# Greenhouse rail inspection robot

## Who needs it and why
Growers of tall crops walk every row to look for disease and read the climate. They want a small robot that patrols on a rail under the roof, shows them the plants and logs the air.

## What it must do
- Patrol lines of up to 30 m, end to end in 2.5 minutes, six times a day.
- Return to a stored position within 50 mm and to a stored view within 2°.
- Show the crop by day and night: turn through 300°, and look from 10° to 75° below horizontal.
- Let the control room talk with staff in the row.
- Log air temperature, humidity, CO2 and light.

## Limits
- Apart from the stop control, hard parts stay within 420 mm below the purlin and 130 mm to each side of the rail's middle.
- Apart from the stop control, nothing hangs lower than 1.5 m below the purlin.
- Robot without rail: at most 6.5 kg, so one person can lift it into place.
- 24 V DC, at most 40 W.
- Air of 5 to 40 °C, condensation, drips and spray.
- No damage from a 40 N sideways push anywhere on the robot.
- Emergency stop to ISO 13850, within reach from the floor.

## What it fits
- A steel purlin runs above the whole route. Its flat underside may be drilled for M8 bolts anywhere.
- 24 V, Ethernet and RS-485 are available at one end of each line.

## Business
- 60 a year.
- Works cost: €1,000 with the shortest line.
- Maker: a small sheet-metal and machine shop. Tooling is limited to €2,000 a year, and one fitter assembles in small batches.

# The design

## What the rail has to carry

The robot comes to about 5.5 kg, or 54 N. Three cases size it:

- **Running:** I estimate 22 N to start and run on a 30 m line, including cable drag.
- **Blocked:** the motor pushes until its current limit, about 40 N.
- **Knocked:** 40 N sideways at the camera's lowest edge, 275 mm below the rail's middle, gives 11 N·m of roll.

## Getting past the hangers

| Choice | Rejected | Taken |
|---|---|---|
| Wheels | On through shafts. Hangers could not pass, and a 3 m span of this rail would sag 77 mm. | Overhung from one side |
| Grip | Weight alone: 54 × 0.4 = 22 N, no margin. A rack would add up to 30 m of toothed track. | Tyres plus a sprung roller under the rail |
| Power and data | Battery and radio: extra mass, and charging contacts in wet air. | Cables from the line's end |
| Pan wiring | Stepper on the pan axis: it blocks the wires. A slip ring adds cost. | Stepper beside a hollow spindle |

The carriage is a box with a 75 mm slot along its top. The rail is a flat 35 × 10 × 1.5 tube. Over 930 mm between hangers it sags at most 2.3 mm under the robot (54 × 930³ / (48 × 205,000 × 1,933)). Hangers stand on its far side, 4 mm clear of the wheels. Each takes one M8 purlin bolt.

## Making a light robot grip

A 4.8 N/mm spring, compressed 6.5 mm, gives 31 N. The lever multiplies this by 56/30, so the roller presses up with 58 N. Wet grip becomes (54 + 58) × 0.4 = 45 N, twice the need.

The roller sits 12 mm to the near side. It moves the wheel load from 2 mm beyond the rail's middle to 5 mm on the near side, the middle of the treads.

A 120 rpm worm gearmotor drives both 40 mm wheels through one belt, at 0.25 m/s. Its 0.6 N·m gives 30 N at the tyres, about 28 N after losses. The worm holds the carriage when power is off. Six patrols a day are about 146 running hours a year, so a brushed motor is reasonable.

Each wheel shaft runs in two 6900 bearings, 17 mm apart. In a knock, side rollers and keepers under the rail hold the carriage:

- Keeper: 40 × 275 / (2 × 19.7) = 279 N each.
- Wheel: 279 + 112/2 = 335 N.
- Inner bearing: 335 × (35.7 + 17)/17 = 1,040 N, against 1,270 N static rating.
- Shaft: 335 × 35.7 / 98 = 122 MPa in its 10 mm seat; 303 stainless yields near 240 MPa.

## Towing 30 m of cable

Each trolley carries a 2.3 m loop and serves 2 m of travel, so 30 m takes 15 trolleys. Parked loops hang 1.15 m below their saddles, 1.28 m below the purlin. The cables tow the trolleys out; two buffers on the carriage push them home. They park at 55 mm pitch, passing under the home stop.

## Aiming without twisting the wires off

The ball hangs by a hollow spindle in one 6802 bearing. A small geared stepper turns it through 17, 24 and 43 teeth: 0.034 × 43/17 = 0.086 N·m, which I rate at 0.06 after losses. The pan axis is vertical, so the ball asks only for acceleration and the drag of seals and wires. Stops limit pan to 350°, and 90 mm of loose harness takes the twist.

A second stepper tilts the head directly. With 0.15 kg placed 10 mm off the axis, it needs 0.015 N·m and has 0.03.

The head is sealed, so its camera heats it. An aluminium spreader carries the heat to the back shell, and vents in the outer ball let air past. The face has white and infrared lamps; the head also holds a microphone and speaker.

## Measuring the air, not the robot

The climate sensor stands 90 mm beyond the end wall. Its temperature and humidity probe sits in the draught between open louvers, with the circuit board above it, so the board's warmth rises away. The CO2 sensor is soldered under the board and faces the louvered space. Its automatic zeroing is off, because enriched air would mislead it; it is set against a reference meter. The light dome's top is 20 mm below the rail, so the sensor passes under the track.

## What 60 a year allows

There are twelve PA12 shapes. Even at €2,000 a mould they would cost €24,000, or €400 on each of the first 60 robots. Powder sintering needs no mould.

The shell weighs about 2.8 kg in 1.2 mm steel. In 2 mm it would gain 1.9 kg and break the mass limit.

| Pieces | Material | Process and what it asks |
|---|---|---|
| Tub, end wall, slot channel, covers | DC01, 1.2 mm | Laser, fold, weld, powder coat; room for the punch, drains |
| Rail | S235 tube | Saw, drill, galvanise with hangers |
| Hangers, stops, brackets, trolley frame | S235 | Laser, fold, zinc |
| Bearing housings, hubs | 6061 | Turn; bearing seats from one chucking |
| Wheel shafts | 303 | Turn, mill flats |
| Guide blocks, pinch lever | 6061 | Mill in two set-ups |
| Tyres | TPU | Turn from tube, glue |
| Rollers, pan gears | Acetal | Turn; hob the gears |
| Camera and climate shells | PA12 | Sinter, paint; about 2 mm walls |
| Heat spreader | 5052 | Laser, fold, black anodise |

Motors, bearings, belt, camera module, sensors and power converter are bought.

## Keeping water and cable pull outside

Foam seals the covers, and their rivet nuts have closed ends. Drains in the floor carry screens. A clamp behind the entry grommet takes the trailing cables' pull. Inside, 24 V feeds the controller and a 12 V converter for the camera. A normally closed stop on a pendant opens the 24 V supply.

## Building it and reaching it again

The welded shell gets its guides first, then motor, wheels and belt. Sliding the motor tensions the belt. The camera and climate sensor arrive as finished units, followed by the board plate and covers. Trolleys and robot slide on from the rail's ends before the stops are bolted down.

For service, five screws free a cover. It lifts about 11 mm and comes off sideways, in the 30 mm under the purlin. Under a wide purlin the two top screws need an offset driver.

## Check against the brief

| Target | Verdict |
|---|---|
| 30 m in 2.5 min | Met: 2 min at 0.25 m/s |
| Six patrols a day | Life to be tested |
| Position within 50 mm | To be tested. Tyre wear of 0.04 mm on diameter shifts the count 30 mm in 30 m; the two end sensors allow rescaling. |
| View within 2° | To be tested. Pan gears leave about 0.8°, the steppers' own gears add more; approach from one side. |
| Pan 300°, tilt 10–75° | Met: 350°, 9–77° with a clear view |
| Day and night view, speech | Provided; quality to be tested |
| Climate logging | Temperature, humidity, CO2 and light are provided. The CO2 sensor raises the works cost. It is made for air without condensation, so this need stays open until condensation is kept off it or another type is chosen; its readings and life in wet air are then to be tested. The higher carriage, the rail and the purlin shade the light sensor, so it must move clear or have its readings corrected. |
| 420 mm below purlin | Met: 365 mm |
| 130 mm each side | Met: 115 mm including roll and side play |
| 1.5 m hanging limit | Met: 1.28 m |
| 6.5 kg | Met by estimate: 5.5 kg |
| 24 V, 40 W | Not shown. I estimate 30 W for the motor at its limit, 37 W in all, with 0.7 W for the CO2 sensor's pulses. The current limit's tolerance has to be worked out, and the limit lowered if the 3 W left don't cover it. |
| 5–40 °C, wet | To be tested. I estimate 56 °C inside the head at 40 °C; in sun the steppers may pass their usual 60 °C, and would need a higher rating or a sunshade. |
| 40 N push | Missed until the pan bearing, the keepers' bearings and the rail's wall are known to bear their loads, or are changed; then to be tested. Wheel bearings and shafts hold while neither end takes over (1,270 × 17/52.7 − 56)/558 = 63% of the load; the real split has to be worked out. If one hanger takes everything, its foot sees 14,600/109 = 134 MPa, against 235 MPa for S235; the rail's 1.5 mm wall at the weld is still to be calculated. A keeper's screw takes 279 × 11.7 = 3.3 N·m. The bare thread of an M4 would take only 1.4 N·m, so the keepers have M6 screws, on 686 bearings with a 6 mm bore. These screws are good for about 1.4 × (6/4)³ = 4.7 N·m, enough while neither end takes over 4.7/6.6 = 71% of the load. The single pan bearing is a weak link: it takes 40 × 0.102 = 4.1 N·m of tilt. Its limit has to be worked out, as has that of the keepers' bearings, which take their 279 N 3.7 mm off centre. |
| ISO 13850 stop | Pendant length is set on site; compliance to be assessed. The one pendant is at the line's end, out of reach from further along. The buyer must say where staff work, to settle where more stops go. |
| €1,000 | Not costed. Parts, the fitter's hours and tooling, at most €2,000 a year, must be priced before release. Mould-free shells, folded steel, plain track and small steppers serve it. |

Two further weak spots remain. Only weight and wheel flanges keep a trolley on the rail, and I estimate that 2 N sideways makes it climb, so its loops must hang free. If one snags, the trolley could fall on someone. Before release each needs keepers under the rail, and a test that they neither jam as it swings nor let go when its loop is tugged sideways. If wet grip falls below my estimate, a blocked carriage may slip its tyres before the motor stalls, which spoils the count until it returns home. Measure the grip first, and lower the motor's limit if it falls short. The trolleys' keepers are still missed: their reach and their gap under the rail have to be worked out, clear of the stop bolts' heads, and the model doesn't have them yet.

design.py (build123d, millimetres) builds the pieces and their assembly, and ends with product, the parts list, where each made piece names the folder of its shop programs. Its other words: bodies: what moves as one, the first standing still; joins: how the copies of a body hold; joints: a tree, each at 0 in the pose drawn; after: joints that move first; holds_by: the pair that keeps a setting, or hand, or load; stops: copies that meet at the end of a range; couples: gears, screws, belts and cables; springs: their two ends; cables: drawn only; order: each copy with the way it comes from, and how far; show: about six seconds of the product at work; stands: false if it is held, hung or bolted down; mounted: what a wall, door or bench holds; yearly: how many are made in a year; spec: the ratings, loads, sizes and flows of such a product; drives: what moves each axis; tools: tool points with their payload. Part 1 of 4:

FILE: design.py
"""Greenhouse rail inspection robot: a belt-driven carriage on a hung rail, with a pan-tilt camera and a climate sensor."""

import math

from build123d import *


# X runs along the rail, Y across it. Heights count from the underside of the carriage, which hangs at HANG.
HANG = 600

# Clearance and pilot holes
CLEAR = {2.2: 2.5, 3: 3.4, 4: 4.5, 6: 6.6, 8: 9}
PILOT = 1.7  # for 2.2 mm tapping screws
BOSS_D = 5
CLINCH_HOLE, STANDOFF_HOLE, RIVET_NUT_HOLE = 5.4, 4.2, 6
LEAD = 0.5  # lead-in chamfer

# Body
BODY_L, BODY_W, BODY_H = 210, 195, 202
SHEET, SHEET_R = 1.2, 1.5
EDGE_BREAK = 0.3  # on the shell's free cut edges
PLATE, PLATE_R = 3, 3
STRIP = 2
FLANGE, MITRE_GAP, CORNER_GAP = 18, 0.3, 0.5
SLOT_W, SLOT_Z = 75, 122
WALL_Y = SLOT_W / 2 + SHEET  # the slot walls, inside the cheeks
DRAIN_D, DRAIN_X, DRAIN_Y = 10, 88, 81
ENTRY, ENTRY_D = (-57, 41.5), 19
SPARE_ENTRY = (41, 63)
COVER_L, COVER_FOOT, COVER_LIP, COVER_PLAY = 212, 2, 11.5, 0.15  # the two powder coats take up the play
COVER_SCREWS = [(-98, 103), (0, 11), (98, 103)]
GASKET_T, GASKET_GAP, GASKET_IN = 1.5, 1, 3
RIVET_NUT_HEAD, RIVET_NUT_L, RIVET_NUT_THREAD = 8.5, 13, (3, 11)  # M4, closed end; its head is as thick as the gasket's gap
TOP_SCREW_X, TOP_SCREW_Y, CHANNEL_EDGE = 94, 49, 57  # hold each cover's top down on a flange of the slot's wall
SCREEN_D, SCREEN_T = 19, 0.5  # over the drains
END_SENSOR, END_SENSOR_D, END_SENSOR_HOLE = (71, 161), 18, 18.5  # M18 x 1 barrel
PUSHER_Y, PUSHER_Z = 32, 90  # two buffers on pillars push the trolleys home in line with their saddles, and leave 40 mm for the cables

# Rail: the home length and the end length of a line of up to 30 m. The plain lengths that are spliced in between them, and all trolleys but the first, are left out
LINE_L, LOOP_TRAVEL = 30000, 2000  # the longest travel, and what each trolley's loop of 2.3 m gives of it
TROLLEYS, PARK_PITCH, PARK_SPARE = LINE_L // LOOP_TRAVEL, 55, 25  # a parked trolley takes its saddle's width and a cable on each side
RAIL_W, RAIL_H, RAIL_WALL, RAIL_R, RAIL_TOP = 35, 10, 1.5, 2, 150
RAIL_JOINT, RAIL_TO = -50, 830
JOINER_L, JOINER_W, JOINER_T, JOINER_TAPER, JOINER_SCREWS = 120, 31.4, 6, (6, 1), (15, 45)
HANGER_X = (-1830, -1080, -150, 780)  # the first two carry the parked trolleys
HANGER_W, HANGER_T, HANGER_H, HANGER_FOOT, HANGER_Y, HANGER_HOLE = 50, 4, 85, 34, 10.5, 19
STOP_X = (520, -1000)
STOP_NECK, STOP_W, STOP_ARCH_W, STOP_ARCH_H, STOP_H, STOP_FOOT = 22, 160, 116, 28, 48, 48
STOP_T, STOP_R, STOP_BOLTS = 4, 4, (20, 38)  # bolted from below, so that the trolleys' studs pass under the heads
CRUSH_D, CRUSH_BORE, CRUSH_HOLE, CRUSH_L, PLUG_T, PLUG_L = 9.5, 6.5, 10, RAIL_H - RAIL_WALL, 2.5, 6
BUFFER_D, BUFFER_L, BUFFER_Y, BUFFER_Z = 15, 20, 50, 38
BOX_W, BOX_H, BOX_SCREW_X, BOX_GLAND_PITCH, BOX_GLAND_H, RAIL_TAIL = 60, 40, 20, 17, 14, 32
PENDANT_W, PENDANT_H, BUTTON_D, BUTTON_L = 48, 70, 30, 20
TRAVEL = (STOP_X[1] + BUFFER_L + BODY_L / 2, STOP_X[0] - BUFFER_L - BODY_L / 2)
PILLAR_AF, PILLAR_L = 7, 20  # under the pushers and the climate sensor's carrier
PUSHER_REACH = BODY_L / 2 + PILLAR_L + BUFFER_L
PARKING = TROLLEYS * PARK_PITCH + PARK_SPARE  # between the pushers at home and the junction box
BOX_X = TRAVEL[0] - PUSHER_REACH - PARKING - BOX_W / 2
RAIL_FROM = BOX_X - RAIL_TAIL

# Wheels
WHEEL_D, WHEEL_X = 40, 60
HANGER_GAP = 4  # beside the wheels; the guides' play takes 1.5 of it
WHEEL_END = HANGER_Y - HANGER_T / 2 - HANGER_GAP
AXLE_Z = RAIL_TOP + WHEEL_D / 2
HUB_D, TYRE_W, COLLAR_D, COLLAR_L, HUB_BORE_L, HUB_VENT = 32, 19.5, 24, 7, 22, 6
SHAFT_D, SHAFT_SEAT_D, SHAFT_END_D, SHAFT_L, SHAFT_FLAT, SHAFT_END_FLAT, FLAT_L = 8, 10, 14, 75.5, 3, 6.5, 5  # under the pulley, the bearings and the wheel
HOUSING_D, HOUSING_L, HOUSING_NOSE, HOUSING_FLANGE_D, HOUSING_FLANGE_T, HOUSING_PLAY = 28, 32, 19, 53, 4, 0.4
HOUSING_PCD, HOUSING_STUD_L = 44, 15  # the clinch studs stand 7.8 from the hole's edge, and end 5.5 short of the belt
SEAL_D, SEAL_W, SEAL_LIP, SEAL_LIP_D, SEAL_SEAT, BEARING_GAP = 20, 3, 1, 16, 6, 11
SEAL_MOUTH, SEAL_CONE = (20.5, 0.7), (12.2, 1.9)  # lead-ins of the seal's bore and of the shaft: diameter, length
STUD_ANGLES = (30, 150, 270)
BEARINGS = {"6900": (10, 22, 6, 13.8), "624": (4, 13, 5, 6.9), "686": (6, 13, 5, 7.9), "6000": (10, 26, 8, 15.1), "6802": (15, 24, 5, 17.9)}  # bore, outside, width, inner ring
SHAFT_CLIP, BORE_CLIP, SPINDLE_CLIP = (9.6, 13.2, 1), (18, 23, 1), (14.3, 19, 1)  # DIN 471 10, DIN 472 22, DIN 471 15: inside, outside, thickness
SHAFT_LUGS, BORE_LUGS, SPINDLE_LUGS = (3.3, 1.5), (-4.2, 2), (3.6, 1.7)  # their pliers' lugs: height outward from the groove, hole
CLIP_SPACER_D, CLIP_SPACER_BORE, CLIP_SPACER_L = 12.5, 10.1, 2  # turns inside the bore circlip's lugs, and sets the shaft's circlip 1 beyond them
PLATE_Y = -WALL_Y - PLATE  # the drive plate's face toward the near cover
HOUSING_Y = PLATE_Y + HOUSING_NOSE
SHAFT_Y = WHEEL_END - (TYRE_W + COLLAR_L - HUB_BORE_L)
SHAFT_SHOULDER = SHAFT_Y - HOUSING_Y + SEAL_SEAT
BEARING_STACK = 2 * BEARINGS["6900"][2] + BEARING_GAP
SHAFT_GROOVE = SHAFT_SHOULDER + BEARING_STACK + CLIP_SPACER_L

# Belt drive
BELT_PITCH, BELT_L, BELT_W, BELT_BACK, BELT_TOOTH = 3, 420, 9, 1.2, 1.2  # HTD 3M
PULLEY_TEETH, PULLEY_D, PULLEY_HUB_D, PULLEY_HUB_L, PULLEY_FLANGE_D, PULLEY_W = 24, 22.2, 16, 7, 27, 10
PULLEY_L = PULLEY_HUB_L + PULLEY_W + 2
PULLEY_Y = HOUSING_Y - HOUSING_L - CLIP_SPACER_L  # the flanges that face the plate; the wheels' pulleys stop there on a shoulder of their shafts
MOTOR_X = 25
BELT_SIDES = BELT_L - PULLEY_TEETH * BELT_PITCH - 2 * WHEEL_X
LONG_SIDE = (BELT_SIDES + 4 * WHEEL_X * MOTOR_X / BELT_SIDES) / 2
MOTOR_Z = AXLE_Z - math.sqrt(LONG_SIDE**2 - (WHEEL_X + MOTOR_X) ** 2)
PULLEYS = [(WHEEL_X, AXLE_Z), (-WHEEL_X, AXLE_Z), (MOTOR_X, MOTOR_Z)]
GEARBOX_L, GEARBOX_H, GEARBOX_T, GEARBOX_NOSE = 58, 40, 36, 17  # 5840 worm gearmotor
MOTOR_D, MOTOR_L, MOTOR_RISE, ENCODER_L, MOTOR_SHAFT_L = 31, 57, 4.5, 12, 25
MOTOR_HOLES = [(x, y) for x in (9, -33) for y in (14, -14)]
TENSION, MOTOR_SLOT_W = 4, 11
DRIVE_PLATE_L, DRIVE_PLATE_BAND, DRIVE_PLATE_LEG, DRIVE_PLATE_DROP, PLATE_CORNER = 172, 56, (-44, 20), 26, 6

# Guides
ROLLER_D, ROLLER_W, ROLLER_LIP, ROLLER_LIP_D, ROLLER_EDGE, ROLLER_GRIP, ROLLER_BEAD = 16, 8, 1.5, 10, 0.3, 0.08, 0.4
ROLLER_PLAY, KEEPER_PLAY, KEEPER_FACE, KEEPER_HOLE = 0.5, 0.5, 4, 6.1
SPACER_D, SPACER_BORE, SPACER_L = 6.5, 4.2, 5.5
KEEPER_SPACER_D, KEEPER_SPACER_BORE = 7.8, 6.2  # for M6 screws, which take the bending of a knock
GUIDE_H, GUIDE_W, GUIDE_BAR, GUIDE_X, GUIDE_LUG, GUIDE_CORNER = 14, 66, 12, 16, 12, 3.5
GUIDE_SCREW_Y, GUIDE_CBORE_D, GUIDE_CBORE = 12, 8, 4.5
BLIND_NUT_D, BLIND_NUT_L, BLIND_NUT_DEPTH = 6.35, 11.2, 7.1  # closed, so that no water runs down from the slot's floor
ROLLER_Y = RAIL_W / 2 + ROLLER_PLAY + ROLLER_D / 2
KEEPER_Z = RAIL_TOP - RAIL_H - KEEPER_PLAY - ROLLER_D / 2 - SLOT_Z

# Pinch roller
# It presses 58 N up under the rail's near edge. That doubles the grip, and brings the tyres' load from the centre of mass, at y = 2, to the middle of their treads, at y = -5.
PIVOT_X, PIVOT_Z, PIVOT_D, PIVOT_L, PIVOT_BORE = 22, 9, 6, 20, 6.05  # on the guide's lug, inward from the wheel
PIVOT_HEAD, PIVOT_THREAD = (10, 4.5), (5, 9.5)  # ISO 7379 shoulder screw: diameter, length
PINCH_ARM, SPRING_ARM, LEVER_HEEL, LEVER_END = 30, 56, 11, 64  # from the pivot
LEVER_W, LEVER_Z, LEVER_FLOAT, LEVER_WINDOW, HEEL_L, HEEL_GAP = 23, (3, 15), 0.5, 18, 6, 0.6  # heights over the slot's floor; off the rail, the heel stops the roller 1.6 higher
PINCH_Y, PINCH_Z = KEEPER_FACE + SPACER_L + BEARINGS["624"][2] / 2, KEEPER_Z + KEEPER_PLAY
PINCH_HOLE = 4.1
SPRING_WIRE, SPRING_D, SPRING_COILS, SPRING_FREE, SPRING_L, SPRING_POCKET = 1.2, 11, 4, 18.5, 12, 11.5  # 4.8 N/mm, 31 N as fitted

# Electrics, placed on the board plate by x and height
BOARD_PLATE_X, BOARD_PLATE_Z, BOARD_PLATE_NECK, BOARD_PLATE_STEP = (-78, 84), (26, 194), 50, 124
BOARD_PLATE_STUDS = [(x, z) for x in (-40, 40) for z in (138, 186)]
PCB_T, STANDOFF_L = 1.6, 8
CONTROLLER_AT, CONTROLLER_L, CONTROLLER_W, CONTROLLER_HOLES = (30, 78), 100, 72, (90, 62)
POWER_PLUGS = {"supply": (40, -14), "motor": (40, 12)}
SIGNAL_PLUGS = {"encoder": (28, 29), "rear sensor": (0, 29), "front sensor": (-28, 29), "uplink": (14, -29)}
SENSOR_PLUG = (-24, -29)  # small enough to pass the floor's corner hole end on
POWER_PLUG, SIGNAL_PLUG, FINE_PLUG = (7.9, 8.5, 16), (12.4, 5.8, 11), (9.9, 4.5, 8)  # JST VH 2-way, XH 4-way, PH 4-way, mated
POWER_PIN_D, POWER_PIN_PITCH = 1.7, 3.96
EAR_T, EAR_L = 2, 8
CONVERTER_AT, CONVERTER = (0, 162), (46, 32, 18)
TERMINAL_AT, TERMINAL = (-51, 76), (32, 22, 20)
INJECTOR_AT, INJECTOR = (-51, 108), (32, 22, 18)
CLAMP_AT, CLAMP, CLAMP_PITCH, CLAMP_STUD_X = (-57, 36), (38, 12, 8), 7, 14.5
POWER_D, DATA_D, CLAMP_BITE = 5, 4, 0.6  # the trailing cables
ENTRY_HOLES = {-1: (-4, 1, DATA_D), 0: (0, -2.8, POWER_D), 1: (4, 1, DATA_D), "camera": (0, 4.4, DATA_D)}  # in the grommet: x, y, cable

# Camera foot, about the pan axis
CAMERA = (17, 30.5)
FOOT_W, FOOT_FRONT, FOOT_WALL, FOOT_BACK, FOOT_T, FOOT_H = 107, 41, 67, 79, 7, 35
FOOT_CORNER, FOOT_BACK_CORNER, FOOT_BLEND, FOOT_WEB, FOOT_RIM = 6, 10, 3, 2.5, 3.5
FOOT_BEAD, FOOT_BEAD_H = 2.5, 0.8  # runs round the edge of both plates
FOOT_BOLT, FOOT_SCREW, FOOT_HOLE_X, FOOT_HOLE_Z, FOOT_HOLE_D = (47, 59), (46, 51), 45.5, (-17, -28.5), 4
BLOCK_W, BLOCK_FRONT, BLOCK_CORNER, BLOCK_SILL = 55, 50, 4, -19.5
ARM_R, ARM_BOTTOM, ARM_TOP, ARM_EDGE, ARM_BELLY, ARM_BLEND = 30, -35, -20.5, 2.8, 4.5, 6
SHELL = 2  # wall of the sintered pieces
ARM_ROOM, LID_R, LID_SEAT, LID_CROWN, LID_T, LID_SCREW = 25.5, 27, -22, -13, 1.6, (20, 25)
TROUGH_X, TROUGH_Y, TROUGH_T = (-14, -3), (12, 43), 0.9  # under the lid: keeps the harness off the gears
CAP_T, CAP_LAP, PRINT_PLAY = 1.5, 1, 0.3
PAN_BEARING_Z, PAN_BOSS_D, PAN_LIP_D, PAN_PAD_D, BALL_PLAY = -30, 28, 21, 46, 0.6
SEAT_GRIP, DOWEL_GRIP, PINION_GRIP, GEAR_GRIP, END_FLOAT = 0.08, 0.04, 0.05, 0.04, 0.6
SPINDLE_TOP, SPINDLE_BORE, SPINDLE_FLAT = -18.8, 9, 6.2
MODULE, PAN_TEETH, IDLER_TEETH, PINION_TEETH, BACKLASH = 1, 43, 24, 17, 0.06  # 0.8 degrees of pan in all; stored views are approached from one side
GEAR_TOP, PAN_GEAR_W, IDLER_W, PINION_W, PINION_Z, GEAR_HUB, GEAR_HUB_D = -21, 3.4, 6, 7, -30, 0.6, 18
IDLER_Y = MODULE * (PAN_TEETH + IDLER_TEETH) / 2
PINION_Y = IDLER_Y + MODULE * (IDLER_TEETH + PINION_TEETH) / 2
DOWEL_D, DOWEL_L, DOWEL_Z, DOWEL_BOSS_D, IDLER_BORE = 3, 14, -32, 7, 3.05
PINION_ROOM = MODULE * (PINION_TEETH + 2) + 1  # the stepper goes in with its pinion on
STEPPER_D, STEPPER_L, STEPPER_OFFSET, STEPPER_EARS, STEPPER_EAR_T = 24, 19, 6.5, 31, 0.8  # 24BYJ48
STEPPER_BOSS_D, STEPPER_SHAFT_D, STEPPER_SHAFT_L, STEPPER_FLATS, STEPPER_FLAT_L = 9, 5, 10, 3, 6
STEPPER_COVER = (14, 3, 16)  # over its terminals: width, proud of the can, length; it ends 1.5 short of the foot's back wall
HOME_R, HOME_ANGLE, HOME_H, HOME_BUTTRESS = (15, 20), 4.8, 1.8, 6  # the pan gear's lug finds zero against a rib, and bears 1 N m
SPLICE, SPLICE_Y, SPLICE_Z = (4.5, 10, 10), (59, 70), -17  # two mated 6-way plugs, taped to the wall under the motor cap
SPLICE_X = SPLICE[0] / 2 - ARM_ROOM
BUSH_D, BUSH_Y, BUSH_Z = 8, 56, -27.5
HARNESS_D = 3  # eleven loose 0.65 mm FEP wires in a braided sleeve; each of its 1.25 mm plugs is 4 x 3.2 end on, and passes spindle and journal
WEEP_D, ARM_WEEP, BASE_WEEP = 2.5, (0, 46), (-5, 13)
ARM_SLOT, ARM_SLOT_AT = (5, 1.5), (22.5, 33)

# Camera ball and head, about the ball's centre, looking along -Y
BALL_R, BALL_Z, PAN, TILT = 50, -80, -4, 14
WINDOW_HALF, WINDOW_FROM, WINDOW_TO, WINDOW_LIP = 29.5, 9, 77, 3  # degrees
BALL_FLAT, BALL_FLAT_T, BALL_SEAM = 48, 1.6, 18.5
BALL_SCREWS, BALL_BOSS_L = [(x, z) for x in (-37, 37) for z in (-15, 15)], 10
WEB_T, WEB_H, WEB_END, JOURNAL_D, JOURNAL_BORE, JOURNAL_PLAY, HEAD_PLAY = 5, 20, 9, 12, 7.5, 0.5, 0.8
RIB_T, RIB_R, RIB_FROM, RIB_TO = 1.2, 45.2, 100, 140  # two ribs hold the harness against the ball's roof, clear of the head
HEAD_R, HEAD_HALF, FACE_Y, FACE_T = 44, 29, -39, 1.6
HEAD_SEAM, HEAD_SCREW_Z, HEAD_BOSS_L, ACCESS_D = 12, 36, 9, 6.5
HEAD_PAD = 6  # under the tilt stepper; its screws' points end 0.3 inside the head's side, which sweeps past the ball's web
SEAM_RIM, SEAM_BAND, SEAM_LEDGE, SEAM_EYE = 1.3, 3.2, 1.2, 8  # the gasket's seat
PLUG_HEAD_D, PLUG_HEAD_T, MEMBRANE_D, MEMBRANE_T = 8.5, 0.8, 8, 0.3
LUG_R, LUG_D, LUG_L, LUG_ANGLE = 20, 4, 3, 33.5  # the tilt stepper finds zero against a web
WEB_X = HEAD_HALF + 0.5
BEZEL_D, BEZEL_H, BEZEL_RING, GLASS_D, GLASS_T, APERTURE = 18, 0.8, (14.4, 15.6, 0.4), 12, 1.2, 10
LAMP_PITCH, LAMP_D, LAMP_L = 22, 6, 5
LENS_PLAY, LENS_LEAD = 0.5, 0.3  # of glass and lenses in their seats: 0.3 for sintering, 0.06 for paint, and room for the silicone that seals them
LAMP_SOCKET_D, LAMP_LIP_D, LAMP_LIP = 8.5, 5, 0.8  # each lens stops on a lip, just over its lamp
MIC_ANGLE, MIC_D, MIC_DIMPLE = 60, 2, 6
CARD_COVER, CARD_SEAM, CARD_NOTCH, CARD_WELL_D, CARD_WELL_ANGLE, CARD_DEPTH = (35, 16, 4), 0.6, (9, 2.4), 3.5, 17, 0.8  # sintered in one with the head
LAMP_BOARD_D, LAMP_BOARD_BORE, LAMP_BOARD_Y, LAMP_SCREW_X = 40, 15, -30.5, 14.5
LAMP_PADS = (3.6, 15)  # pitch, height
MODULE_W, MODULE_HOLES, MODULE_Y, LENS_D, LENS_L = 38, 34, -14.5, 14, 22.5  # 38 mm board camera with an M12 lens
MODULE_CHIPS, MODULE_BACK, SOCKET = 26, 6, (9, 5, 4.3)  # its chips' shield and its 1.25 mm side-entry sockets
HEAT_PAD_T, HEAT_PAD_SQUEEZE, SPREADER_W, SPREADER_H, SPREADER_WING, SPREADER_SCREW = 1.5, 0.3, 40, 62, 24.5, (7, 23.5)
FLAP_L, FLAP_ANGLE, FLAP_NOTCH = 15, 45, (5, 9)  # the wings' ends lean in, and are notched for the screws' driver
FLAP_PAD, FLAP_PAD_SQUEEZE = (38, 12, 2), 0.5  # between each flap and a land in the head's back
SPREADER_Y = MODULE_Y + MODULE_BACK + HEAT_PAD_T - HEAT_PAD_SQUEEZE
VENT_L, VENT_W, VENT_Z, VENT_PITCH, VENTS = 26, 2.5, 22, 5, 4  # in the ball's back, below and above
SPEAKER_D, SPEAKER_T, SPEAKER_Y, GRILLE_D, GRILLE_PITCH = 20, 4, 34, 2, 3.4
SCREW_SEAT, SCREW_WELL = 2, 4.8

# Climate sensor
BRACKET_LEG, BRACKET_W, BRACKET_Y, BRACKET_Z = 42, 42, 38, -1
BRACKET_BOLT, BRACKET_STUD, BRACKET_SCREW = 24, (9, 35), (11, 12.5)
BACKING_W, BACKING_H, BACKING_Z = 56, 44, 3
SHIELD_X = 90  # from the end wall
CARRIER_T, CARRIER_Z = 2, BRACKET_Z + PLATE
CARRIER_OUTLINE = [(-83.5, 20), (-22, 39), (18, 39), (43, 17)]  # one half
CARRIER_BORE, PILLAR_PCD = 25, 40
CARRIER_SLOT_PCD, CARRIER_SLOT, CARRIER_SPARE_ANGLE, CARRIER_SPARE_PCD = 54, (8, 4), 23, 74
POST_PCD, POST_D, POST_L = 70, 8.5, 39
SHIELD_Z = CARRIER_Z + CARRIER_T + POST_L
SHIELD_R, LOUVER_PITCH, LOUVERS, RIM_H, LOUVER_T = 58, 10.5, 3, 2, 1.8
LOUVER_RISE, LOUVER_TOP_R, LOUVER_BORE, TIE_BOSS_D = 9.5, 49, 56, 9
BASE_D, BASE_RING, BAND_R = 90, (41.8, 42.6, 0.5), 56.6
CAP_SHOULDER, CAP_H, CAP_BOSS, DOME_D = (50, 7.5), 11.5, 7.5, 28
GLAND_D, GLAND_AF, GLAND_L, GLAND_THREAD = 10, 13, 16, 8  # M10 gland
CLIMATE_BOARD_D, CLIMATE_BOARD_Z, CLIMATE_SCREW_Y, LIGHT_PLUG, PROBE_PLUG = 52, 46, 21, (-18, 0), (6, -15)  # the board lies in the closed drum, and its warmth rises away
PROBE_AT, PROBE_D, PROBE_L, PROBE_FILTER, PROBE_Z, PROBE_SEAT, PROBE_LEAD = (-17, -8), 10, 22, 12, 7, 7, 2.5  # the thermometer stands in the louvers' draught, 17 under the board
GAS_SENSOR, GAS_SENSOR_AT = (10.1, 10.1, 6.5), (14, 8)  # for CO2, under the board
TIE_ROD_L, TIE_ROD_END = 100, 7

# Cable trolley
TROLLEY_X, VEE_W, VEE_BASE, VEE_ARM, VEE_ANGLE, VEE_SLOT = -308, 25, 22, 57, 45, 8
AXLE_AF, AXLE_SHOULDER_L, AXLE_THREAD_L, AXLE_TIP, E_CLIP = 13, 16, 13, 3, (8, 16, 1)
RIM_D, RIM_W, RIDE_AT = 28, 2, 4.5  # the bearings' flanges steer the trolley
LEAN = math.sin(math.radians(VEE_ANGLE))
RIDE = (RAIL_R + BEARINGS["6000"][1] / 2) * LEAN  # the bearings ride the rail's upper edges
RIDE_Y, RIDE_Z = RAIL_W / 2 - RAIL_R + RIDE, RAIL_TOP - RAIL_R + RIDE
RIDE_OUT = AXLE_SHOULDER_L + RIDE_AT
VEE_AXLE = (RIDE_Y - VEE_BASE / 2) / LEAN + RIDE_OUT  # along an arm
VEE_Z = RIDE_Z - (VEE_AXLE + RIDE_OUT) * LEAN - PLATE
SADDLE_L, SADDLE_TOP, SADDLE_R, SADDLE_ANGLE, SADDLE_SKIRT, SADDLE_LIP, SADDLE_BOLT_Y = 85, 10, 12, 60, 8.5, 7, 34
BAR_W, PAD_L, PAD_T = 20, 50, 2
SADDLE_Z = VEE_Z - STRIP - SPACER_L
SADDLE_REACH = SADDLE_TOP / 2 + (SADDLE_R - SHEET_R) * math.sin(math.radians(SADDLE_ANGLE)) + SADDLE_SKIRT * math.cos(math.radians(SADDLE_ANGLE)) + SHEET_R + SHEET
BAR_STUD_L = 20
TROLLEY_SLACK = -TROLLEY_X - SADDLE_REACH - PUSHER_REACH  # the cables tow the trolley out; on the way back it stands until the pushers have closed this gap

UP, DOWN, FRONT, RIGHT, LEFT = Rot(0, 0, 0), Rot(180, 0, 0), Rot(90, 0, 0), Rot(0, 90, 0), Rot(0, -90, 0)
HALF_TURN, FLIP = Rot(0, 0, 180), Rot(0, 180, 0)
BACK = HALF_TURN * FRONT
ON = (Align.CENTER, Align.CENTER, Align.MIN)
UNDER = (Align.CENTER, Align.CENTER, Align.MAX)
CUT = Mode.SUBTRACT


# ---------------------------------------------------------------- sketches and features

def polar(r, angle):
    return r * math.cos(math.radians(angle)), r * math.sin(math.radians(angle))


def outline(points, plane=Plane.XY, corner=0):
    with BuildSketch(plane) as sketch:
        with BuildLine():
            Polyline(*points, close=True)
        make_face()
        if corner:
            fillet(sketch.vertices(), corner)
    return sketch.sketch


def sector(radii, angle, z=0):
    """A piece of a ring, about +X."""
    with BuildSketch(level(z)) as sketch:
        Circle(radii[1])
        Circle(radii[0], mode=CUT)
        Polygon((0, 0), polar(2 * radii[1], -angle / 2), polar(2 * radii[1], angle / 2), align=None, mode=Mode.INTERSECT)
    return sketch.sketch


def half_section(points):
    """The (radius, z) section of a round piece."""
    return outline(points, Plane.XZ)


def bent_section(points, t, r, plane):
    """The section of a sheet along its middle line, with inside radius r at each corner, or a list of them."""
    path = [Vector(*p) for p in points]
    ways = [(b - a).normalized() for a, b in zip(path, path[1:])]
    normals = [Vector(-w.Y, w.X) for w in ways]
    shifts = [normals[0], *((a + b) / (1 + a.dot(b)) for a, b in zip(normals, normals[1:])), normals[-1]]
    left, right = ([p + s * side * t / 2 for p, s in zip(path, shifts)] for side in (1, -1))
    with BuildSketch(plane) as sketch:
        with BuildLine():
            Polyline(*left, *right[::-1], close=True)
        make_face()
        for k, radius in enumerate(r if isinstance(r, list) else [r] * (len(path) - 2), 1):
            inside, outside = (left[k], right[k]) if ways[k - 1].cross(ways[k]).Z > 0 else (right[k], left[k])
            fillet(sketch.vertices().sort_by_distance(inside)[0], radius)
            fillet(sketch.vertices().sort_by_distance(outside)[0], radius + t)
    return sketch.sketch


def circles(plane, d, places=((0, 0),)):
    with BuildSketch(plane) as sketch:
        with Locations(*places):
            Circle(d / 2)
    return sketch.sketch


def hexagon(af, z=0):
    with BuildSketch(level(z)) as sketch:
        RegularPolygon(af / 2, 6, major_radius=False)
    return sketch.sketch


def holes(plane, d, places, depth):
    """Round holes that reach depth to each side of the plane."""
    extrude(circles(plane, d, places), depth, both=True, mode=CUT)


def level(z):
    return Plane.XY.offset(z)


def across(y):
    """The plane at y, with x and z as its coordinates. It faces -Y."""
    return Plane.XZ.offset(-y)


def gear_outline(teeth, z=0):
    """Involute spur teeth at 20 degrees, one of them on +X."""
    pitch = MODULE * teeth / 2
    base, root, tip = pitch * math.cos(math.radians(20)), pitch - 1.25 * MODULE, pitch + MODULE
    involute = lambda r: math.degrees(math.tan(a := math.acos(min(base / r, 1))) - a)
    half = lambda r: math.degrees((math.pi * MODULE / 2 - BACKLASH) / (2 * pitch)) + involute(pitch) - involute(r)
    start = max(base, root)
    middle = (start + tip) / 2
    with BuildSketch(level(z)) as sketch:
        with BuildLine():
            for k in range(teeth):
                at, after = 360 * k / teeth, 360 * (k + 1) / teeth
                for side in (-1, 1):
                    ThreePointArc(*(polar(r, at + side * half(r)) for r in (start, middle, tip)))
                    if start > root:
                        Line(polar(root, at + side * half(root)), polar(start, at + side * half(start)))
                ThreePointArc(polar(tip, at - half(tip)), polar(tip, at), polar(tip, at + half(tip)))
                ThreePointArc(polar(root, at + half(root)), polar(root, (at + after) / 2), polar(root, after - half(root)))
        make_face()
    return sketch.sketch


HOUSING_STUDS = [(x + dx, AXLE_Z + dz) for x in (WHEEL_X, -WHEEL_X) for dx, dz in (polar(HOUSING_PCD / 2, a) for a in STUD_ANGLES)]
GUIDE_SCREWS = [(side * (WHEEL_X + GUIDE_X), y) for side in (1, -1) for y in (-GUIDE_SCREW_Y, GUIDE_SCREW_Y)]
DRAINS = [(x, y) for x in (DRAIN_X, -DRAIN_X) for y in (DRAIN_Y, -DRAIN_Y)]
TOP_SCREWS = [(side * TOP_SCREW_X, -TOP_SCREW_Y) for side in (-1, 1)]  # of the near cover
PUSHERS = [(side * PUSHER_Y, PUSHER_Z) for side in (-1, 1)]
FOOT_BOLTS, FOOT_SCREWS = ([(CAMERA[0] + side * x, CAMERA[1] + y) for side in (1, -1)] for x, y in (FOOT_BOLT, FOOT_SCREW))
WALL_BOLT, WALL_STUD = (BRACKET_Y, BRACKET_Z + BRACKET_BOLT), (BRACKET_Y + BRACKET_STUD[0], BRACKET_Z + BRACKET_STUD[1])
POSTS = [polar(POST_PCD / 2, 120 * k) for k in range(3)]
PILLARS = [polar(PILLAR_PCD / 2, 90 * k) for k in range(4)]
LAMPS = [(x * LAMP_PITCH / 2, z * LAMP_PITCH / 2) for z in (1, -1) for x in (-1, 1)]
LAMP_SCREWS = [(-LAMP_SCREW_X, 0), (LAMP_SCREW_X, 0)]
MODULE_SCREWS = [(x * MODULE_HOLES / 2, z * MODULE_HOLES / 2) for z in (1, -1) for x in (-1, 1)]
HEAD_SCREWS = [(0, HEAD_SCREW_Z), (0, -HEAD_SCREW_Z)]
SPREADER_SCREWS = [(SPREADER_SCREW[0], side * SPREADER_SCREW[1]) for side in (1, -1)]
LID_SCREWS = [(side * LID_SCREW[0], LID_SCREW[1]) for side in (1, -1)]
STEPPER_SCREWS = [(side * STEPPER_EARS / 2, STEPPER_OFFSET) for side in (1, -1)]
GRILLE = [(0, 0), *(polar(k * GRILLE_PITCH, 60 * step / k) for k in (1, 2) for step in range(6 * k))]
CLIMATE_SCREWS = [(0, CLIMATE_SCREW_Y), (0, -CLIMATE_SCREW_Y)]
CONTROLLER_SCREWS = [(x * CONTROLLER_HOLES[0] / 2, y * CONTROLLER_HOLES[1] / 2) for x in (1, -1) for y in (1, -1)]
STANDOFFS = [(CONTROLLER_AT[0] + x, CONTROLLER_AT[1] + z) for x, z in CONTROLLER_SCREWS]
UNIT_STUDS = [(x + side * (size[0] + EAR_L + 1) / 2, z) for (x, z), size in ((CONVERTER_AT, CONVERTER), (TERMINAL_AT, TERMINAL), (INJECTOR_AT, INJECTOR)) for side in (1, -1)]
CLAMP_STUDS = [(CLAMP_AT[0] + side * CLAMP_STUD_X, CLAMP_AT[1]) for side in (1, -1)]
SADDLE_BOLTS = [(0, -SADDLE_BOLT_Y), (0, SADDLE_BOLT_Y)]
RAIL_BOLTS = [x + math.copysign(d, x) for x in STOP_X for d in STOP_BOLTS]
BOX_SCREWS = [BOX_X - BOX_SCREW_X, BOX_X + BOX_SCREW_X]
JOINER_HOLES = sorted(side * x for side in (-1, 1) for x in JOINER_SCREWS)
HOME_LENGTH, END_LENGTH = (RAIL_FROM, RAIL_JOINT), (RAIL_JOINT, RAIL_TO)


# ---------------------------------------------------------------- body

def wall_section(end):
    """An end wall between its two flanges, at the top of the body."""
    x, y, edge = end * (BODY_L - SHEET) / 2, (BODY_W - SHEET) / 2, end * (BODY_L / 2 - FLANGE)
    return bent_section([(edge, -y), (x, -y), (x, y), (edge, y)], SHEET, SHEET_R, level(BODY_H))


def cut_edges(sheet):
    """The edges along both sides of a folded sheet's narrow faces."""
    return ShapeList(e for face in sheet.faces() if face.area < SHEET * face.outer_wire().length / 2 for e in face.edges() if e.length > SHEET_R)


def free_edges(wall):
    """The cut edges of the tub or the rear wall that a hand meets: flanges, rear corners, top, and the slot's outer rim."""
    def free(edge):
        x, y, z = (round(abs(v), 2) for v in edge.center())
        at_side, outside = y > BODY_W / 2 - 2 * SHEET, x == BODY_L / 2
        flange = at_side and x <= BODY_L / 2 - FLANGE and z >= FLANGE
        corner = outside and at_side
        slot = outside and y <= SLOT_W / 2 and z >= SLOT_Z
        return flange or corner or slot or z == BODY_H
    return cut_edges(wall).filter_by(free)


def cut_wall_openings():
    with BuildSketch(Plane.YZ) as sketch:
        with Locations((0, SLOT_Z)):
            RectangleRounded(SLOT_W, BODY_H, SHEET_R, align=(Align.CENTER, Align.MIN))
        with Locations(END_SENSOR):
            Circle(END_SENSOR_HOLE / 2)
    extrude(sketch.sketch, BODY_L, both=True, mode=CUT)
    holes(Plane.XZ, RIVET_NUT_HOLE, COVER_SCREWS, BODY_W)


def make_tub():
    """Floor and front wall in one blank, with flanges for the covers and a lip for the rear wall. Its four corners are welded shut."""
    x, y, bend = (BODY_L - SHEET) / 2, (BODY_W - SHEET) / 2, SHEET_R + SHEET
    with BuildPart() as tub:
        extrude(bent_section([(-x, FLANGE), (-x, SHEET / 2), (x, SHEET / 2), (x, BODY_H)], SHEET, SHEET_R, Plane.XZ), BODY_W / 2 - bend, both=True)
        extrude(bent_section([(-y, FLANGE), (-y, SHEET / 2), (y, SHEET / 2), (y, FLANGE)], SHEET, SHEET_R, Plane.YZ), BODY_L / 2 - bend - MITRE_GAP, both=True)
        extrude(wall_section(1), BODY_H - bend - MITRE_GAP, dir=(0, 0, -1))
        # flanges and lip reach on to close the rear corners
        with Locations((-BODY_L / 2, 0, bend + MITRE_GAP)):
            Box(SHEET, BODY_W - 2 * (SHEET + CORNER_GAP), FLANGE - bend - MITRE_GAP, align=(Align.MIN, Align.CENTER, Align.MIN))
            with Locations((0, y), (0, -y)):
                Box(bend + MITRE_GAP, SHEET, FLANGE - bend - MITRE_GAP, align=(Align.MIN, Align.CENTER, Align.MIN))
        mitre = [(BODY_L / 2 - z + gap, z) for z, gap in ((bend, MITRE_GAP), (FLANGE + 1, MITRE_GAP), (FLANGE + 1, -MITRE_GAP), (bend, -MITRE_GAP))]
        for side in (1, -1):
            extrude(outline(mitre, across(side * y)), SHEET / 2, both=True, mode=CUT)
        cut_wall_openings()
        chamfer(free_edges(tub), EDGE_BREAK)
        holes(Plane.XY, DRAIN_D, [*DRAINS, SPARE_ENTRY], SHEET)
        chamfer(tub.edges(Select.LAST).filter_by(GeomType.CIRCLE), EDGE_BREAK)
        holes(Plane.XY, ENTRY_D, [ENTRY], SHEET)
        holes(Plane.XY, CLEAR[3], FOOT_BOLTS + FOOT_SCREWS, SHEET)
        holes(Plane.YZ.offset(x), CLEAR[8], [WALL_BOLT], SHEET)
        holes(Plane.YZ.offset(x), 4, [WALL_STUD], SHEET)
    return tub.part


def make_rear_wall():
    # Welded on the tub's lip
    with BuildPart() as wall:
        extrude(wall_section(-1), BODY_H - FLANGE, dir=(0, 0, -1))
        cut_wall_openings()
        chamfer(free_edges(wall), EDGE_BREAK)
        holes(Plane.YZ, 4, PUSHERS, BODY_L)
    return wall.part


def make_slot_channel():
    y, z, top = (SLOT_W + SHEET) / 2, SLOT_Z - SHEET / 2, BODY_H - SHEET / 2
    with BuildPart() as channel:
        extrude(bent_section([(-CHANNEL_EDGE, top), (-y, top), (-y, z), (y, z), (y, top), (CHANNEL_EDGE, top)], SHEET, SHEET_R, Plane.YZ), BODY_L / 2 - SHEET, both=True)
        chamfer(cut_edges(channel).filter_by(Axis.X), EDGE_BREAK)
        holes(level(top), RIVET_NUT_HOLE, [(x, side * y) for side in (1, -1) for x, y in TOP_SCREWS], SHEET)
        holes(across(-y), HOUSING_D + HOUSING_PLAY, PULLEYS[:2], SHEET)
        holes(across(-y), 4, HOUSING_STUDS, SHEET)
        holes(across(y), 4, BOARD_PLATE_STUDS, SHEET)
        holes(level(z), CLINCH_HOLE, GUIDE_SCREWS, SHEET)
    return channel.part


COVER_Y, COVER_TOP, COVER_LIP_Y = BODY_W / 2 + GASKET_GAP + SHEET, BODY_H + GASKET_GAP + SHEET, SLOT_W / 2 - COVER_PLAY - SHEET  # its outer faces


def make_cover():
    """Side, top and lip of a cheek. The lip hooks on the slot's wall and holds the side on its gasket."""
    side, top, lip = SHEET / 2 - COVER_Y, COVER_TOP - SHEET / 2, -COVER_LIP_Y - SHEET / 2
    with BuildPart() as cover:
        extrude(bent_section([(side, COVER_FOOT), (side, top), (lip, top), (lip, COVER_TOP - COVER_LIP)], SHEET, SHEET_R, Plane.YZ), COVER_L / 2, both=True)
        chamfer(cut_edges(cover), EDGE_BREAK)
        holes(across(side), CLEAR[4], COVER_SCREWS, SHEET)
        holes(level(top), CLEAR[4], TOP_SCREWS, SHEET)
    return cover.part


def gasket_outline():
    with BuildSketch() as sketch:
        with Locations((0, GASKET_IN)):
            Rectangle(BODY_L - 2 * GASKET_IN, BODY_H - GASKET_IN, align=(Align.CENTER, Align.MIN))
        with Locations((0, FLANGE)):
            RectangleRounded(BODY_L - 2 * FLANGE, BODY_H, 2, align=(Align.CENTER, Align.MIN), mode=CUT)
        with Locations(COVER_SCREWS[1]):
            Circle((RIVET_NUT_HEAD + LEAD) / 2, mode=CUT)
        for x, z in COVER_SCREWS[::2]:
            SlotCenterPoint((math.copysign(BODY_L / 2, x), z), (x, z), RIVET_NUT_HEAD + LEAD, mode=CUT)
    return sketch.sketch


def make_cover_gasket():
    # Squeezed by a third when the cover is tight on the heads of its three rivet nuts
    with BuildPart() as gasket:
        extrude(gasket_outline(), GASKET_T)
    return gasket.part


CHEEK_W = (BODY_W - SLOT_W) / 2


def top_gasket_outline():
    with BuildSketch() as sketch:
        Rectangle(BODY_L, CHEEK_W)
        with Locations(*((x, y + (SLOT_W + CHEEK_W) / 2) for x, y in TOP_SCREWS)):
            Circle((RIVET_NUT_HEAD + LEAD) / 2, mode=CUT)
    return sketch.sketch


def make_top_gasket():
    # Lines the cover's top, and is squeezed by a third on the slot's flange and the end walls when its two screws are tight
    with BuildPart() as gasket:
        extrude(top_gasket_outline(), GASKET_T)
    return gasket.part


# ---------------------------------------------------------------- travel drive

def drive_plate_outline():
    left, right = (MOTOR_X + x for x in DRIVE_PLATE_LEG)
    top, band, foot = AXLE_Z + DRIVE_PLATE_BAND / 2, AXLE_Z - DRIVE_PLATE_BAND / 2, MOTOR_Z - DRIVE_PLATE_DROP
    with BuildSketch() as sketch:
        Polygon((-DRIVE_PLATE_L / 2, top), (-DRIVE_PLATE_L / 2, band), (left, SLOT_Z), (left, foot), (right, foot), (right, SLOT_Z), (DRIVE_PLATE_L / 2, band), (DRIVE_PLATE_L / 2, top), align=None)
        fillet(sketch.vertices(), PLATE_CORNER)
        with Locations(*PULLEYS[:2]):
            Circle((HOUSING_D + HOUSING_PLAY) / 2, mode=CUT)
        with Locations(*HOUSING_STUDS):
            Circle(CLEAR[4] / 2, mode=CUT)
        with Locations(PULLEYS[2]):
            SlotCenterToCenter(2 * TENSION, MOTOR_SLOT_W, rotation=90, mode=CUT)
            with Locations(*MOTOR_HOLES):
                SlotCenterToCenter(2 * TENSION, CLEAR[4], rotation=90, mode=CUT)
    return sketch.sketch


def make_drive_plate():
    """Carries both bearing housings, and the gearmotor in slots that tension the belt."""
    with BuildPart() as plate:
        extrude(drive_plate_outline(), PLATE)
    return plate.part


def make_bearing_housing():
    """The seal goes in through the bearings' seat, and stops on a lip that shields it from spray."""
    seat, back, groove = BEARINGS["6900"][1] / 2, HOUSING_NOSE + HOUSING_FLANGE_T, SEAL_SEAT + BEARING_STACK
    barrel, flange, end, clip_r, clip_w = HOUSING_D / 2, HOUSING_FLANGE_D / 2, HOUSING_L, BORE_CLIP[1] / 2, BORE_CLIP[2] + 0.1
    with BuildPart() as housing:
        revolve(half_section([(SEAL_LIP_D / 2, 0), (barrel - LEAD, 0), (barrel, LEAD), (barrel, HOUSING_NOSE), (flange, HOUSING_NOSE), (flange, back - LEAD), (flange - LEAD, back), (barrel, back),
                              (barrel, end - LEAD), (barrel - LEAD, end), (seat + LEAD, end), (seat, end - LEAD), (seat, groove + clip_w), (clip_r, groove + clip_w), (clip_r, groove), (seat, groove),
                              (seat, SEAL_SEAT), (SEAL_MOUTH[0] / 2, SEAL_SEAT), (SEAL_D / 2, SEAL_SEAT - SEAL_MOUTH[1]), (SEAL_D / 2, SEAL_LIP), (SEAL_LIP_D / 2, SEAL_LIP)]), Axis.Z)
        holes(level(back), CLEAR[4], [polar(HOUSING_PCD / 2, a) for a in STUD_ANGLES], HOUSING_FLANGE_T)
    return housing.part


SLEEVE_D, SLEEVE_BORE = 21.8, 18.5


def make_bearing_sleeve():
    """Keeps the outer rings apart."""
    with BuildPart() as sleeve:
        Cylinder(SLEEVE_D / 2, BEARING_GAP, align=ON)
        Hole(SLEEVE_BORE / 2)
    return sleeve.part

def make_clip_spacer():
    """Lies between the outer bearing's inner ring and the shaft's circlip."""
    with BuildPart() as spacer:
        Cylinder(CLIP_SPACER_D / 2, CLIP_SPACER_L, align=ON)
        Hole(CLIP_SPACER_BORE / 2)
    return spacer.part


WHEEL_SET_Z = TYRE_W + COLLAR_L / 2
SHAFT_FIT = 0.03  # the wheel slides on
SHAFT_STEP, SHAFT_EDGE = SHAFT_Y - PULLEY_Y, 0.3
SHAFT_FLATS = [(WHEEL_SET_Z - WHEEL_END + SHAFT_Y, SHAFT_END_FLAT), (SHAFT_STEP + PULLEY_L - PULLEY_HUB_L / 2, SHAFT_FLAT)]  # middle, height


def make_wheel_shaft():
    """A cone leads its thick end into the seal's lip."""
    big, seat, small = (SHAFT_END_D - SHAFT_FIT) / 2, SHAFT_SEAT_D / 2, SHAFT_D / 2
    groove, clip_r, clip_w = SHAFT_GROOVE, SHAFT_CLIP[0] / 2, SHAFT_CLIP[2] + 0.1
    with BuildPart() as shaft:
        revolve(half_section([(0, 0), (big - LEAD, 0), (big, LEAD), (big, SHAFT_SHOULDER - SEAL_CONE[1]), (SEAL_CONE[0] / 2, SHAFT_SHOULDER), (seat, SHAFT_SHOULDER),
                              (seat, groove), (clip_r, groove), (clip_r, groove + clip_w), (seat, groove + clip_w), (seat, SHAFT_STEP - SHAFT_EDGE), (seat - SHAFT_EDGE, SHAFT_STEP),
                              (small, SHAFT_STEP), (small, SHAFT_L - LEAD), (small - LEAD, SHAFT_L), (0, SHAFT_L)]), Axis.Z)
        for z, height in SHAFT_FLATS:
            with Locations((0, height, z)):
                Box(SHAFT_END_D, SHAFT_D, FLAT_L, align=(Align.CENTER, Align.MIN, Align.CENTER), mode=CUT)
    return shaft.part


def make_wheel_hub():
    end, bore = TYRE_W + COLLAR_L, SHAFT_END_D / 2
    with BuildPart() as hub:
        revolve(half_section([(HUB_VENT / 2, 0), (HUB_D / 2, 0), (HUB_D / 2, TYRE_W), (COLLAR_D / 2, TYRE_W), (COLLAR_D / 2, end - LEAD), (COLLAR_D / 2 - LEAD, end),
                              (bore + LEAD, end), (bore, end - LEAD), (bore, end - HUB_BORE_L), (HUB_VENT / 2, end - HUB_BORE_L)]), Axis.Z)
        holes(across(COLLAR_D / 2), 4, [(0, WHEEL_SET_Z)], COLLAR_D / 2)
    return hub.part


TYRE_EDGE, GLUE_GAP = 0.5, 0.05


def make_tyre():
    """Polyurethane, bonded to the hub."""
    with BuildPart() as tyre:
        Cylinder(WHEEL_D / 2, TYRE_W, align=ON)
        chamfer(tyre.edges().filter_by(GeomType.CIRCLE), TYRE_EDGE)
        Hole((HUB_D + GLUE_GAP) / 2)
    return tyre.part


def guide_outline():
    near, far, end = GUIDE_X - GUIDE_BAR / 2, GUIDE_X + GUIDE_BAR / 2, GUIDE_W / 2
    half = [(far, end), (near, end), (near, KEEPER_FACE), (-PIVOT_X - GUIDE_LUG / 2, KEEPER_FACE)]
    with BuildSketch() as sketch:
        Polygon(*half, *((x, -y) for x, y in half[::-1]), align=None)
        fillet([sketch.vertices().sort_by_distance((near, side * KEEPER_FACE))[0] for side in (1, -1)], GUIDE_CORNER)
    return sketch.sketch


def make_guide_block():
    """Holds two side rollers and, on its lug straight under the wheel, a keeper for each edge of the rail. The keepers limit the roll to 1.5 degrees. The rear lug's end takes the pinch lever."""
    with BuildPart() as block:
        extrude(guide_outline(), GUIDE_H)
        with Locations((GUIDE_X, ROLLER_Y, GUIDE_H), (GUIDE_X, -ROLLER_Y, GUIDE_H)):
            Hole(4 / 2)
        with Locations((GUIDE_X, GUIDE_SCREW_Y, GUIDE_H), (GUIDE_X, -GUIDE_SCREW_Y, GUIDE_H)):
            CounterBoreHole(CLEAR[4] / 2, GUIDE_CBORE_D / 2, GUIDE_CBORE)
        holes(Plane.XZ, KEEPER_HOLE, [(0, KEEPER_Z)], GUIDE_W)
        holes(Plane.XZ, PIVOT_THREAD[0], [(-PIVOT_X, PIVOT_Z)], GUIDE_W)
    return block.part


LEVER_BOSS = PINCH_Y - KEEPER_FACE - LEVER_FLOAT  # the lever's side toward the guide's lug
LEVER_GAP = 2 * SPACER_L + BEARINGS["624"][2]  # between its cheeks


def lever_outline():
    """About the pivot, in the roller's middle plane. It is notched for the guide's lug."""
    with BuildSketch() as sketch:
        Polygon((-LEVER_HEEL, -LEVER_W / 2), (LEVER_END, -LEVER_W / 2), (LEVER_END, LEVER_W / 2), (LEVER_HEEL, LEVER_W / 2), (LEVER_HEEL, LEVER_BOSS), (-LEVER_HEEL, LEVER_BOSS), align=None)
        fillet(sketch.vertices().sort_by_distance((LEVER_HEEL, LEVER_BOSS))[0], GUIDE_CORNER)
    return sketch.sketch


def lever_window():
    with BuildSketch() as sketch:
        with Locations((PINCH_ARM, 0)):
            RectangleRounded(LEVER_WINDOW, LEVER_GAP, GUIDE_CORNER)
    return sketch.sketch


def make_pinch_lever():
    """The roller runs between its cheeks, and the spring stands in a pocket at its end."""
    under, top = LEVER_Z
    with BuildPart() as lever:
        extrude(lever_outline(), top, dir=(0, 0, 1))
        split(bisect_by=level(HEEL_GAP), keep=Keep.TOP)
        with Locations((HEEL_L - LEVER_HEEL, 0, 0)):
            Box(2 * LEVER_END, 2 * LEVER_W, under, align=(Align.MIN, Align.CENTER, Align.MIN), mode=CUT)
        extrude(lever_window(), top, mode=CUT)
        holes(Plane.XY, SPRING_POCKET, [(SPRING_ARM, 0)], SPRING_L)
        holes(Plane.XZ, PIVOT_BORE, [(0, PIVOT_Z)], LEVER_W)
        holes(Plane.XZ, PINCH_HOLE, [(PINCH_ARM, PINCH_Z)], LEVER_W)
    return lever.part


def make_pinch_spring():
    with BuildPart() as spring:
        Cylinder(SPRING_D / 2, SPRING_L, align=ON)
        Hole(SPRING_D / 2 - SPRING_WIRE)
    return spring.part


def make_roller(staked=True):
    """The bearing is pressed against a lip, and a hot cone stakes a bead over it. The two hold it when warmth has eased the fit."""
    seat, r, edge, lip = (BEARINGS["624"][1] - ROLLER_GRIP) / 2, ROLLER_D / 2, ROLLER_EDGE, ROLLER_W - ROLLER_LIP
    bead, back = seat - ROLLER_BEAD, lip - BEARINGS["624"][2]
    mouth = [(seat, back), (bead, back), (bead, back - edge), (seat + 2 * ROLLER_BEAD, 0)] if staked else [(seat, edge), (seat + edge, 0)]
    with BuildPart() as roller:
        revolve(half_section([(r - edge, 0), (r, edge), (r, ROLLER_W), (ROLLER_LIP_D / 2, ROLLER_W), (ROLLER_LIP_D / 2, lip), (seat, lip), *mouth]), Axis.Z)
    return roller.part


def make_keeper_spacer():
    """One lies on each side of a keeper's bearing."""
    with BuildPart() as spacer:
        Cylinder(KEEPER_SPACER_D / 2, SPACER_L, align=ON)
        Hole(KEEPER_SPACER_BORE / 2)
    return spacer.part


def make_spacer():
    with BuildPart() as spacer:
        Cylinder(SPACER_D / 2, SPACER_L, align=ON)
        Hole(SPACER_BORE / 2)
    return spacer.part


# ---------------------------------------------------------------- electrics

def board_plate_outline():
    (left, right), (foot, top) = BOARD_PLATE_X, BOARD_PLATE_Z
    with BuildSketch() as sketch:
        Polygon((left, foot), (right, foot), (right, BOARD_PLATE_STEP), (BOARD_PLATE_NECK, BOARD_PLATE_STEP), (BOARD_PLATE_NECK, top), (-BOARD_PLATE_NECK, top), (-BOARD_PLATE_NECK, BOARD_PLATE_STEP), (left, BOARD_PLATE_STEP), align=None)
        fillet(sketch.vertices(), PLATE_CORNER / 2)
        for d, places in ((CLEAR[4], BOARD_PLATE_STUDS), (STANDOFF_HOLE, STANDOFFS), (3, UNIT_STUDS + CLAMP_STUDS)):
            with Locations(*places):
                Circle(d / 2, mode=CUT)
    return sketch.sketch


def make_board_plate():
    with BuildPart() as plate:
        extrude(board_plate_outline(), SHEET)
    return plate.part


def make_cable_clamp():
    """Takes the pull of the three trailing cables."""
    with BuildPart() as clamp:
        Box(*CLAMP, align=ON)
        fillet(clamp.edges().filter_by(Axis.Z), 2)
        for x, d in ((-CLAMP_PITCH, DATA_D), (0, POWER_D), (CLAMP_PITCH, DATA_D)):
            with BuildSketch(Plane.XZ):
                with Locations((x, 0)):
                    SlotCenterToCenter(d - 2 * CLAMP_BITE, d, rotation=90)
            extrude(amount=CLAMP[1], both=True, mode=CUT)
        holes(Plane.XY, CLEAR[3], [(-CLAMP_STUD_X, 0), (CLAMP_STUD_X, 0)], CLAMP[2])
    return clamp.part


def make_controller_board():
    with BuildPart() as board:
        Box(CONTROLLER_L, CONTROLLER_W, PCB_T, align=ON)
        holes(Plane.XY, 3.2, CONTROLLER_SCREWS, PCB_T)
        holes(Plane.XY, POWER_PIN_D, [(x, y + side * POWER_PIN_PITCH / 2) for x, y in POWER_PLUGS.values() for side in (1, -1)], PCB_T)
    return board.part


def make_climate_board():
    with BuildPart() as board:
        Cylinder(CLIMATE_BOARD_D / 2, PCB_T, align=ON)
        holes(Plane.XY, CLEAR[2.2], CLIMATE_SCREWS, PCB_T)
    return board.part


def make_lamp_board():
    with BuildPart() as board:
        Cylinder(LAMP_BOARD_D / 2, PCB_T, align=ON)
        Hole(LAMP_BOARD_BORE / 2)
        holes(Plane.XY, CLEAR[2.2], LAMP_SCREWS, PCB_T)
    return board.part


# ---------------------------------------------------------------- camera

def arm_outline(r, back, z):
    with BuildSketch(level(z)) as sketch:
        with BuildLine():
            Polyline((r, 0), (r, back), (-r, back), (-r, 0))
            ThreePointArc((-r, 0), (0, -r), (r, 0))
        make_face()
    return sketch.sketch


def blended_arm_outline():
    """The arm's sides sweep out into the wall plate."""
    start, centre = (ARM_R, FOOT_WALL - ARM_BLEND + 1), Vector(ARM_R + ARM_BLEND, FOOT_WALL - ARM_BLEND + 1)
    with BuildSketch(level(ARM_BOTTOM)) as sketch:
        with BuildLine():
            ThreePointArc((-ARM_R, 0), (0, -ARM_R), (ARM_R, 0))
            with BuildLine(mode=Mode.PRIVATE) as side:
                Line((ARM_R, 0), start)
                blend = CenterArc(centre, ARM_BLEND, 180, -90)
                Polyline(blend @ 1, (centre.X, FOOT_BACK - FOOT_WEB), (0, FOOT_BACK - FOOT_WEB))
            add([side.line, side.line.mirror(Plane.YZ)])
        make_face()
    return sketch.sketch


def block_outline(grow, z):
    """The motor room in the foot's block."""
    with BuildSketch(level(z)) as sketch:
        with Locations((0, (BLOCK_FRONT + FOOT_BACK) / 2)):
            RectangleRounded(2 * (ARM_ROOM + grow), FOOT_BACK - BLOCK_FRONT - 2 * (SHELL - grow), SHELL + grow)
        with Locations((0, PINION_Y)):
            Circle(PINION_ROOM / 2 + grow)
    return sketch.sketch


HOME_Z = GEAR_TOP - PAN_GEAR_W - HOME_H


def foot_plates(thicker=0, inset=0):
    """Ceiling plate and wall plate, thicker on their inner faces, or drawn in from their rounded edges."""
    under, wall = -FOOT_T - thicker, FOOT_WALL - thicker
    with BuildPart() as plates:
        with BuildSketch(Plane.YZ) as side:
            Polygon((FOOT_FRONT, 0), (FOOT_FRONT, under), (wall, under), (wall, -FOOT_H), (FOOT_BACK, -FOOT_H), (FOOT_BACK, 0), align=None)
            fillet(side.vertices().sort_by_distance((wall, under))[0], FOOT_BLEND - thicker)
        extrude(amount=FOOT_W / 2, both=True)
        with BuildSketch() as plan:
            with Locations((0, FOOT_FRONT + inset)):
                Rectangle(FOOT_W - 2 * inset, FOOT_BACK - FOOT_FRONT - inset, align=(Align.CENTER, Align.MIN))
            fillet(plan.vertices().group_by(Axis.Y)[0], FOOT_CORNER - inset)
            fillet(plan.vertices().group_by(Axis.Y)[-1], FOOT_BACK_CORNER)
        extrude(amount=-FOOT_H, mode=Mode.INTERSECT)
        with BuildSketch(Plane.XZ):
            RectangleRounded(FOOT_W - 2 * inset, 2 * (FOOT_H - inset), FOOT_CORNER - inset)
        extrude(amount=-FOOT_BACK, mode=Mode.INTERSECT)
    return plates.part
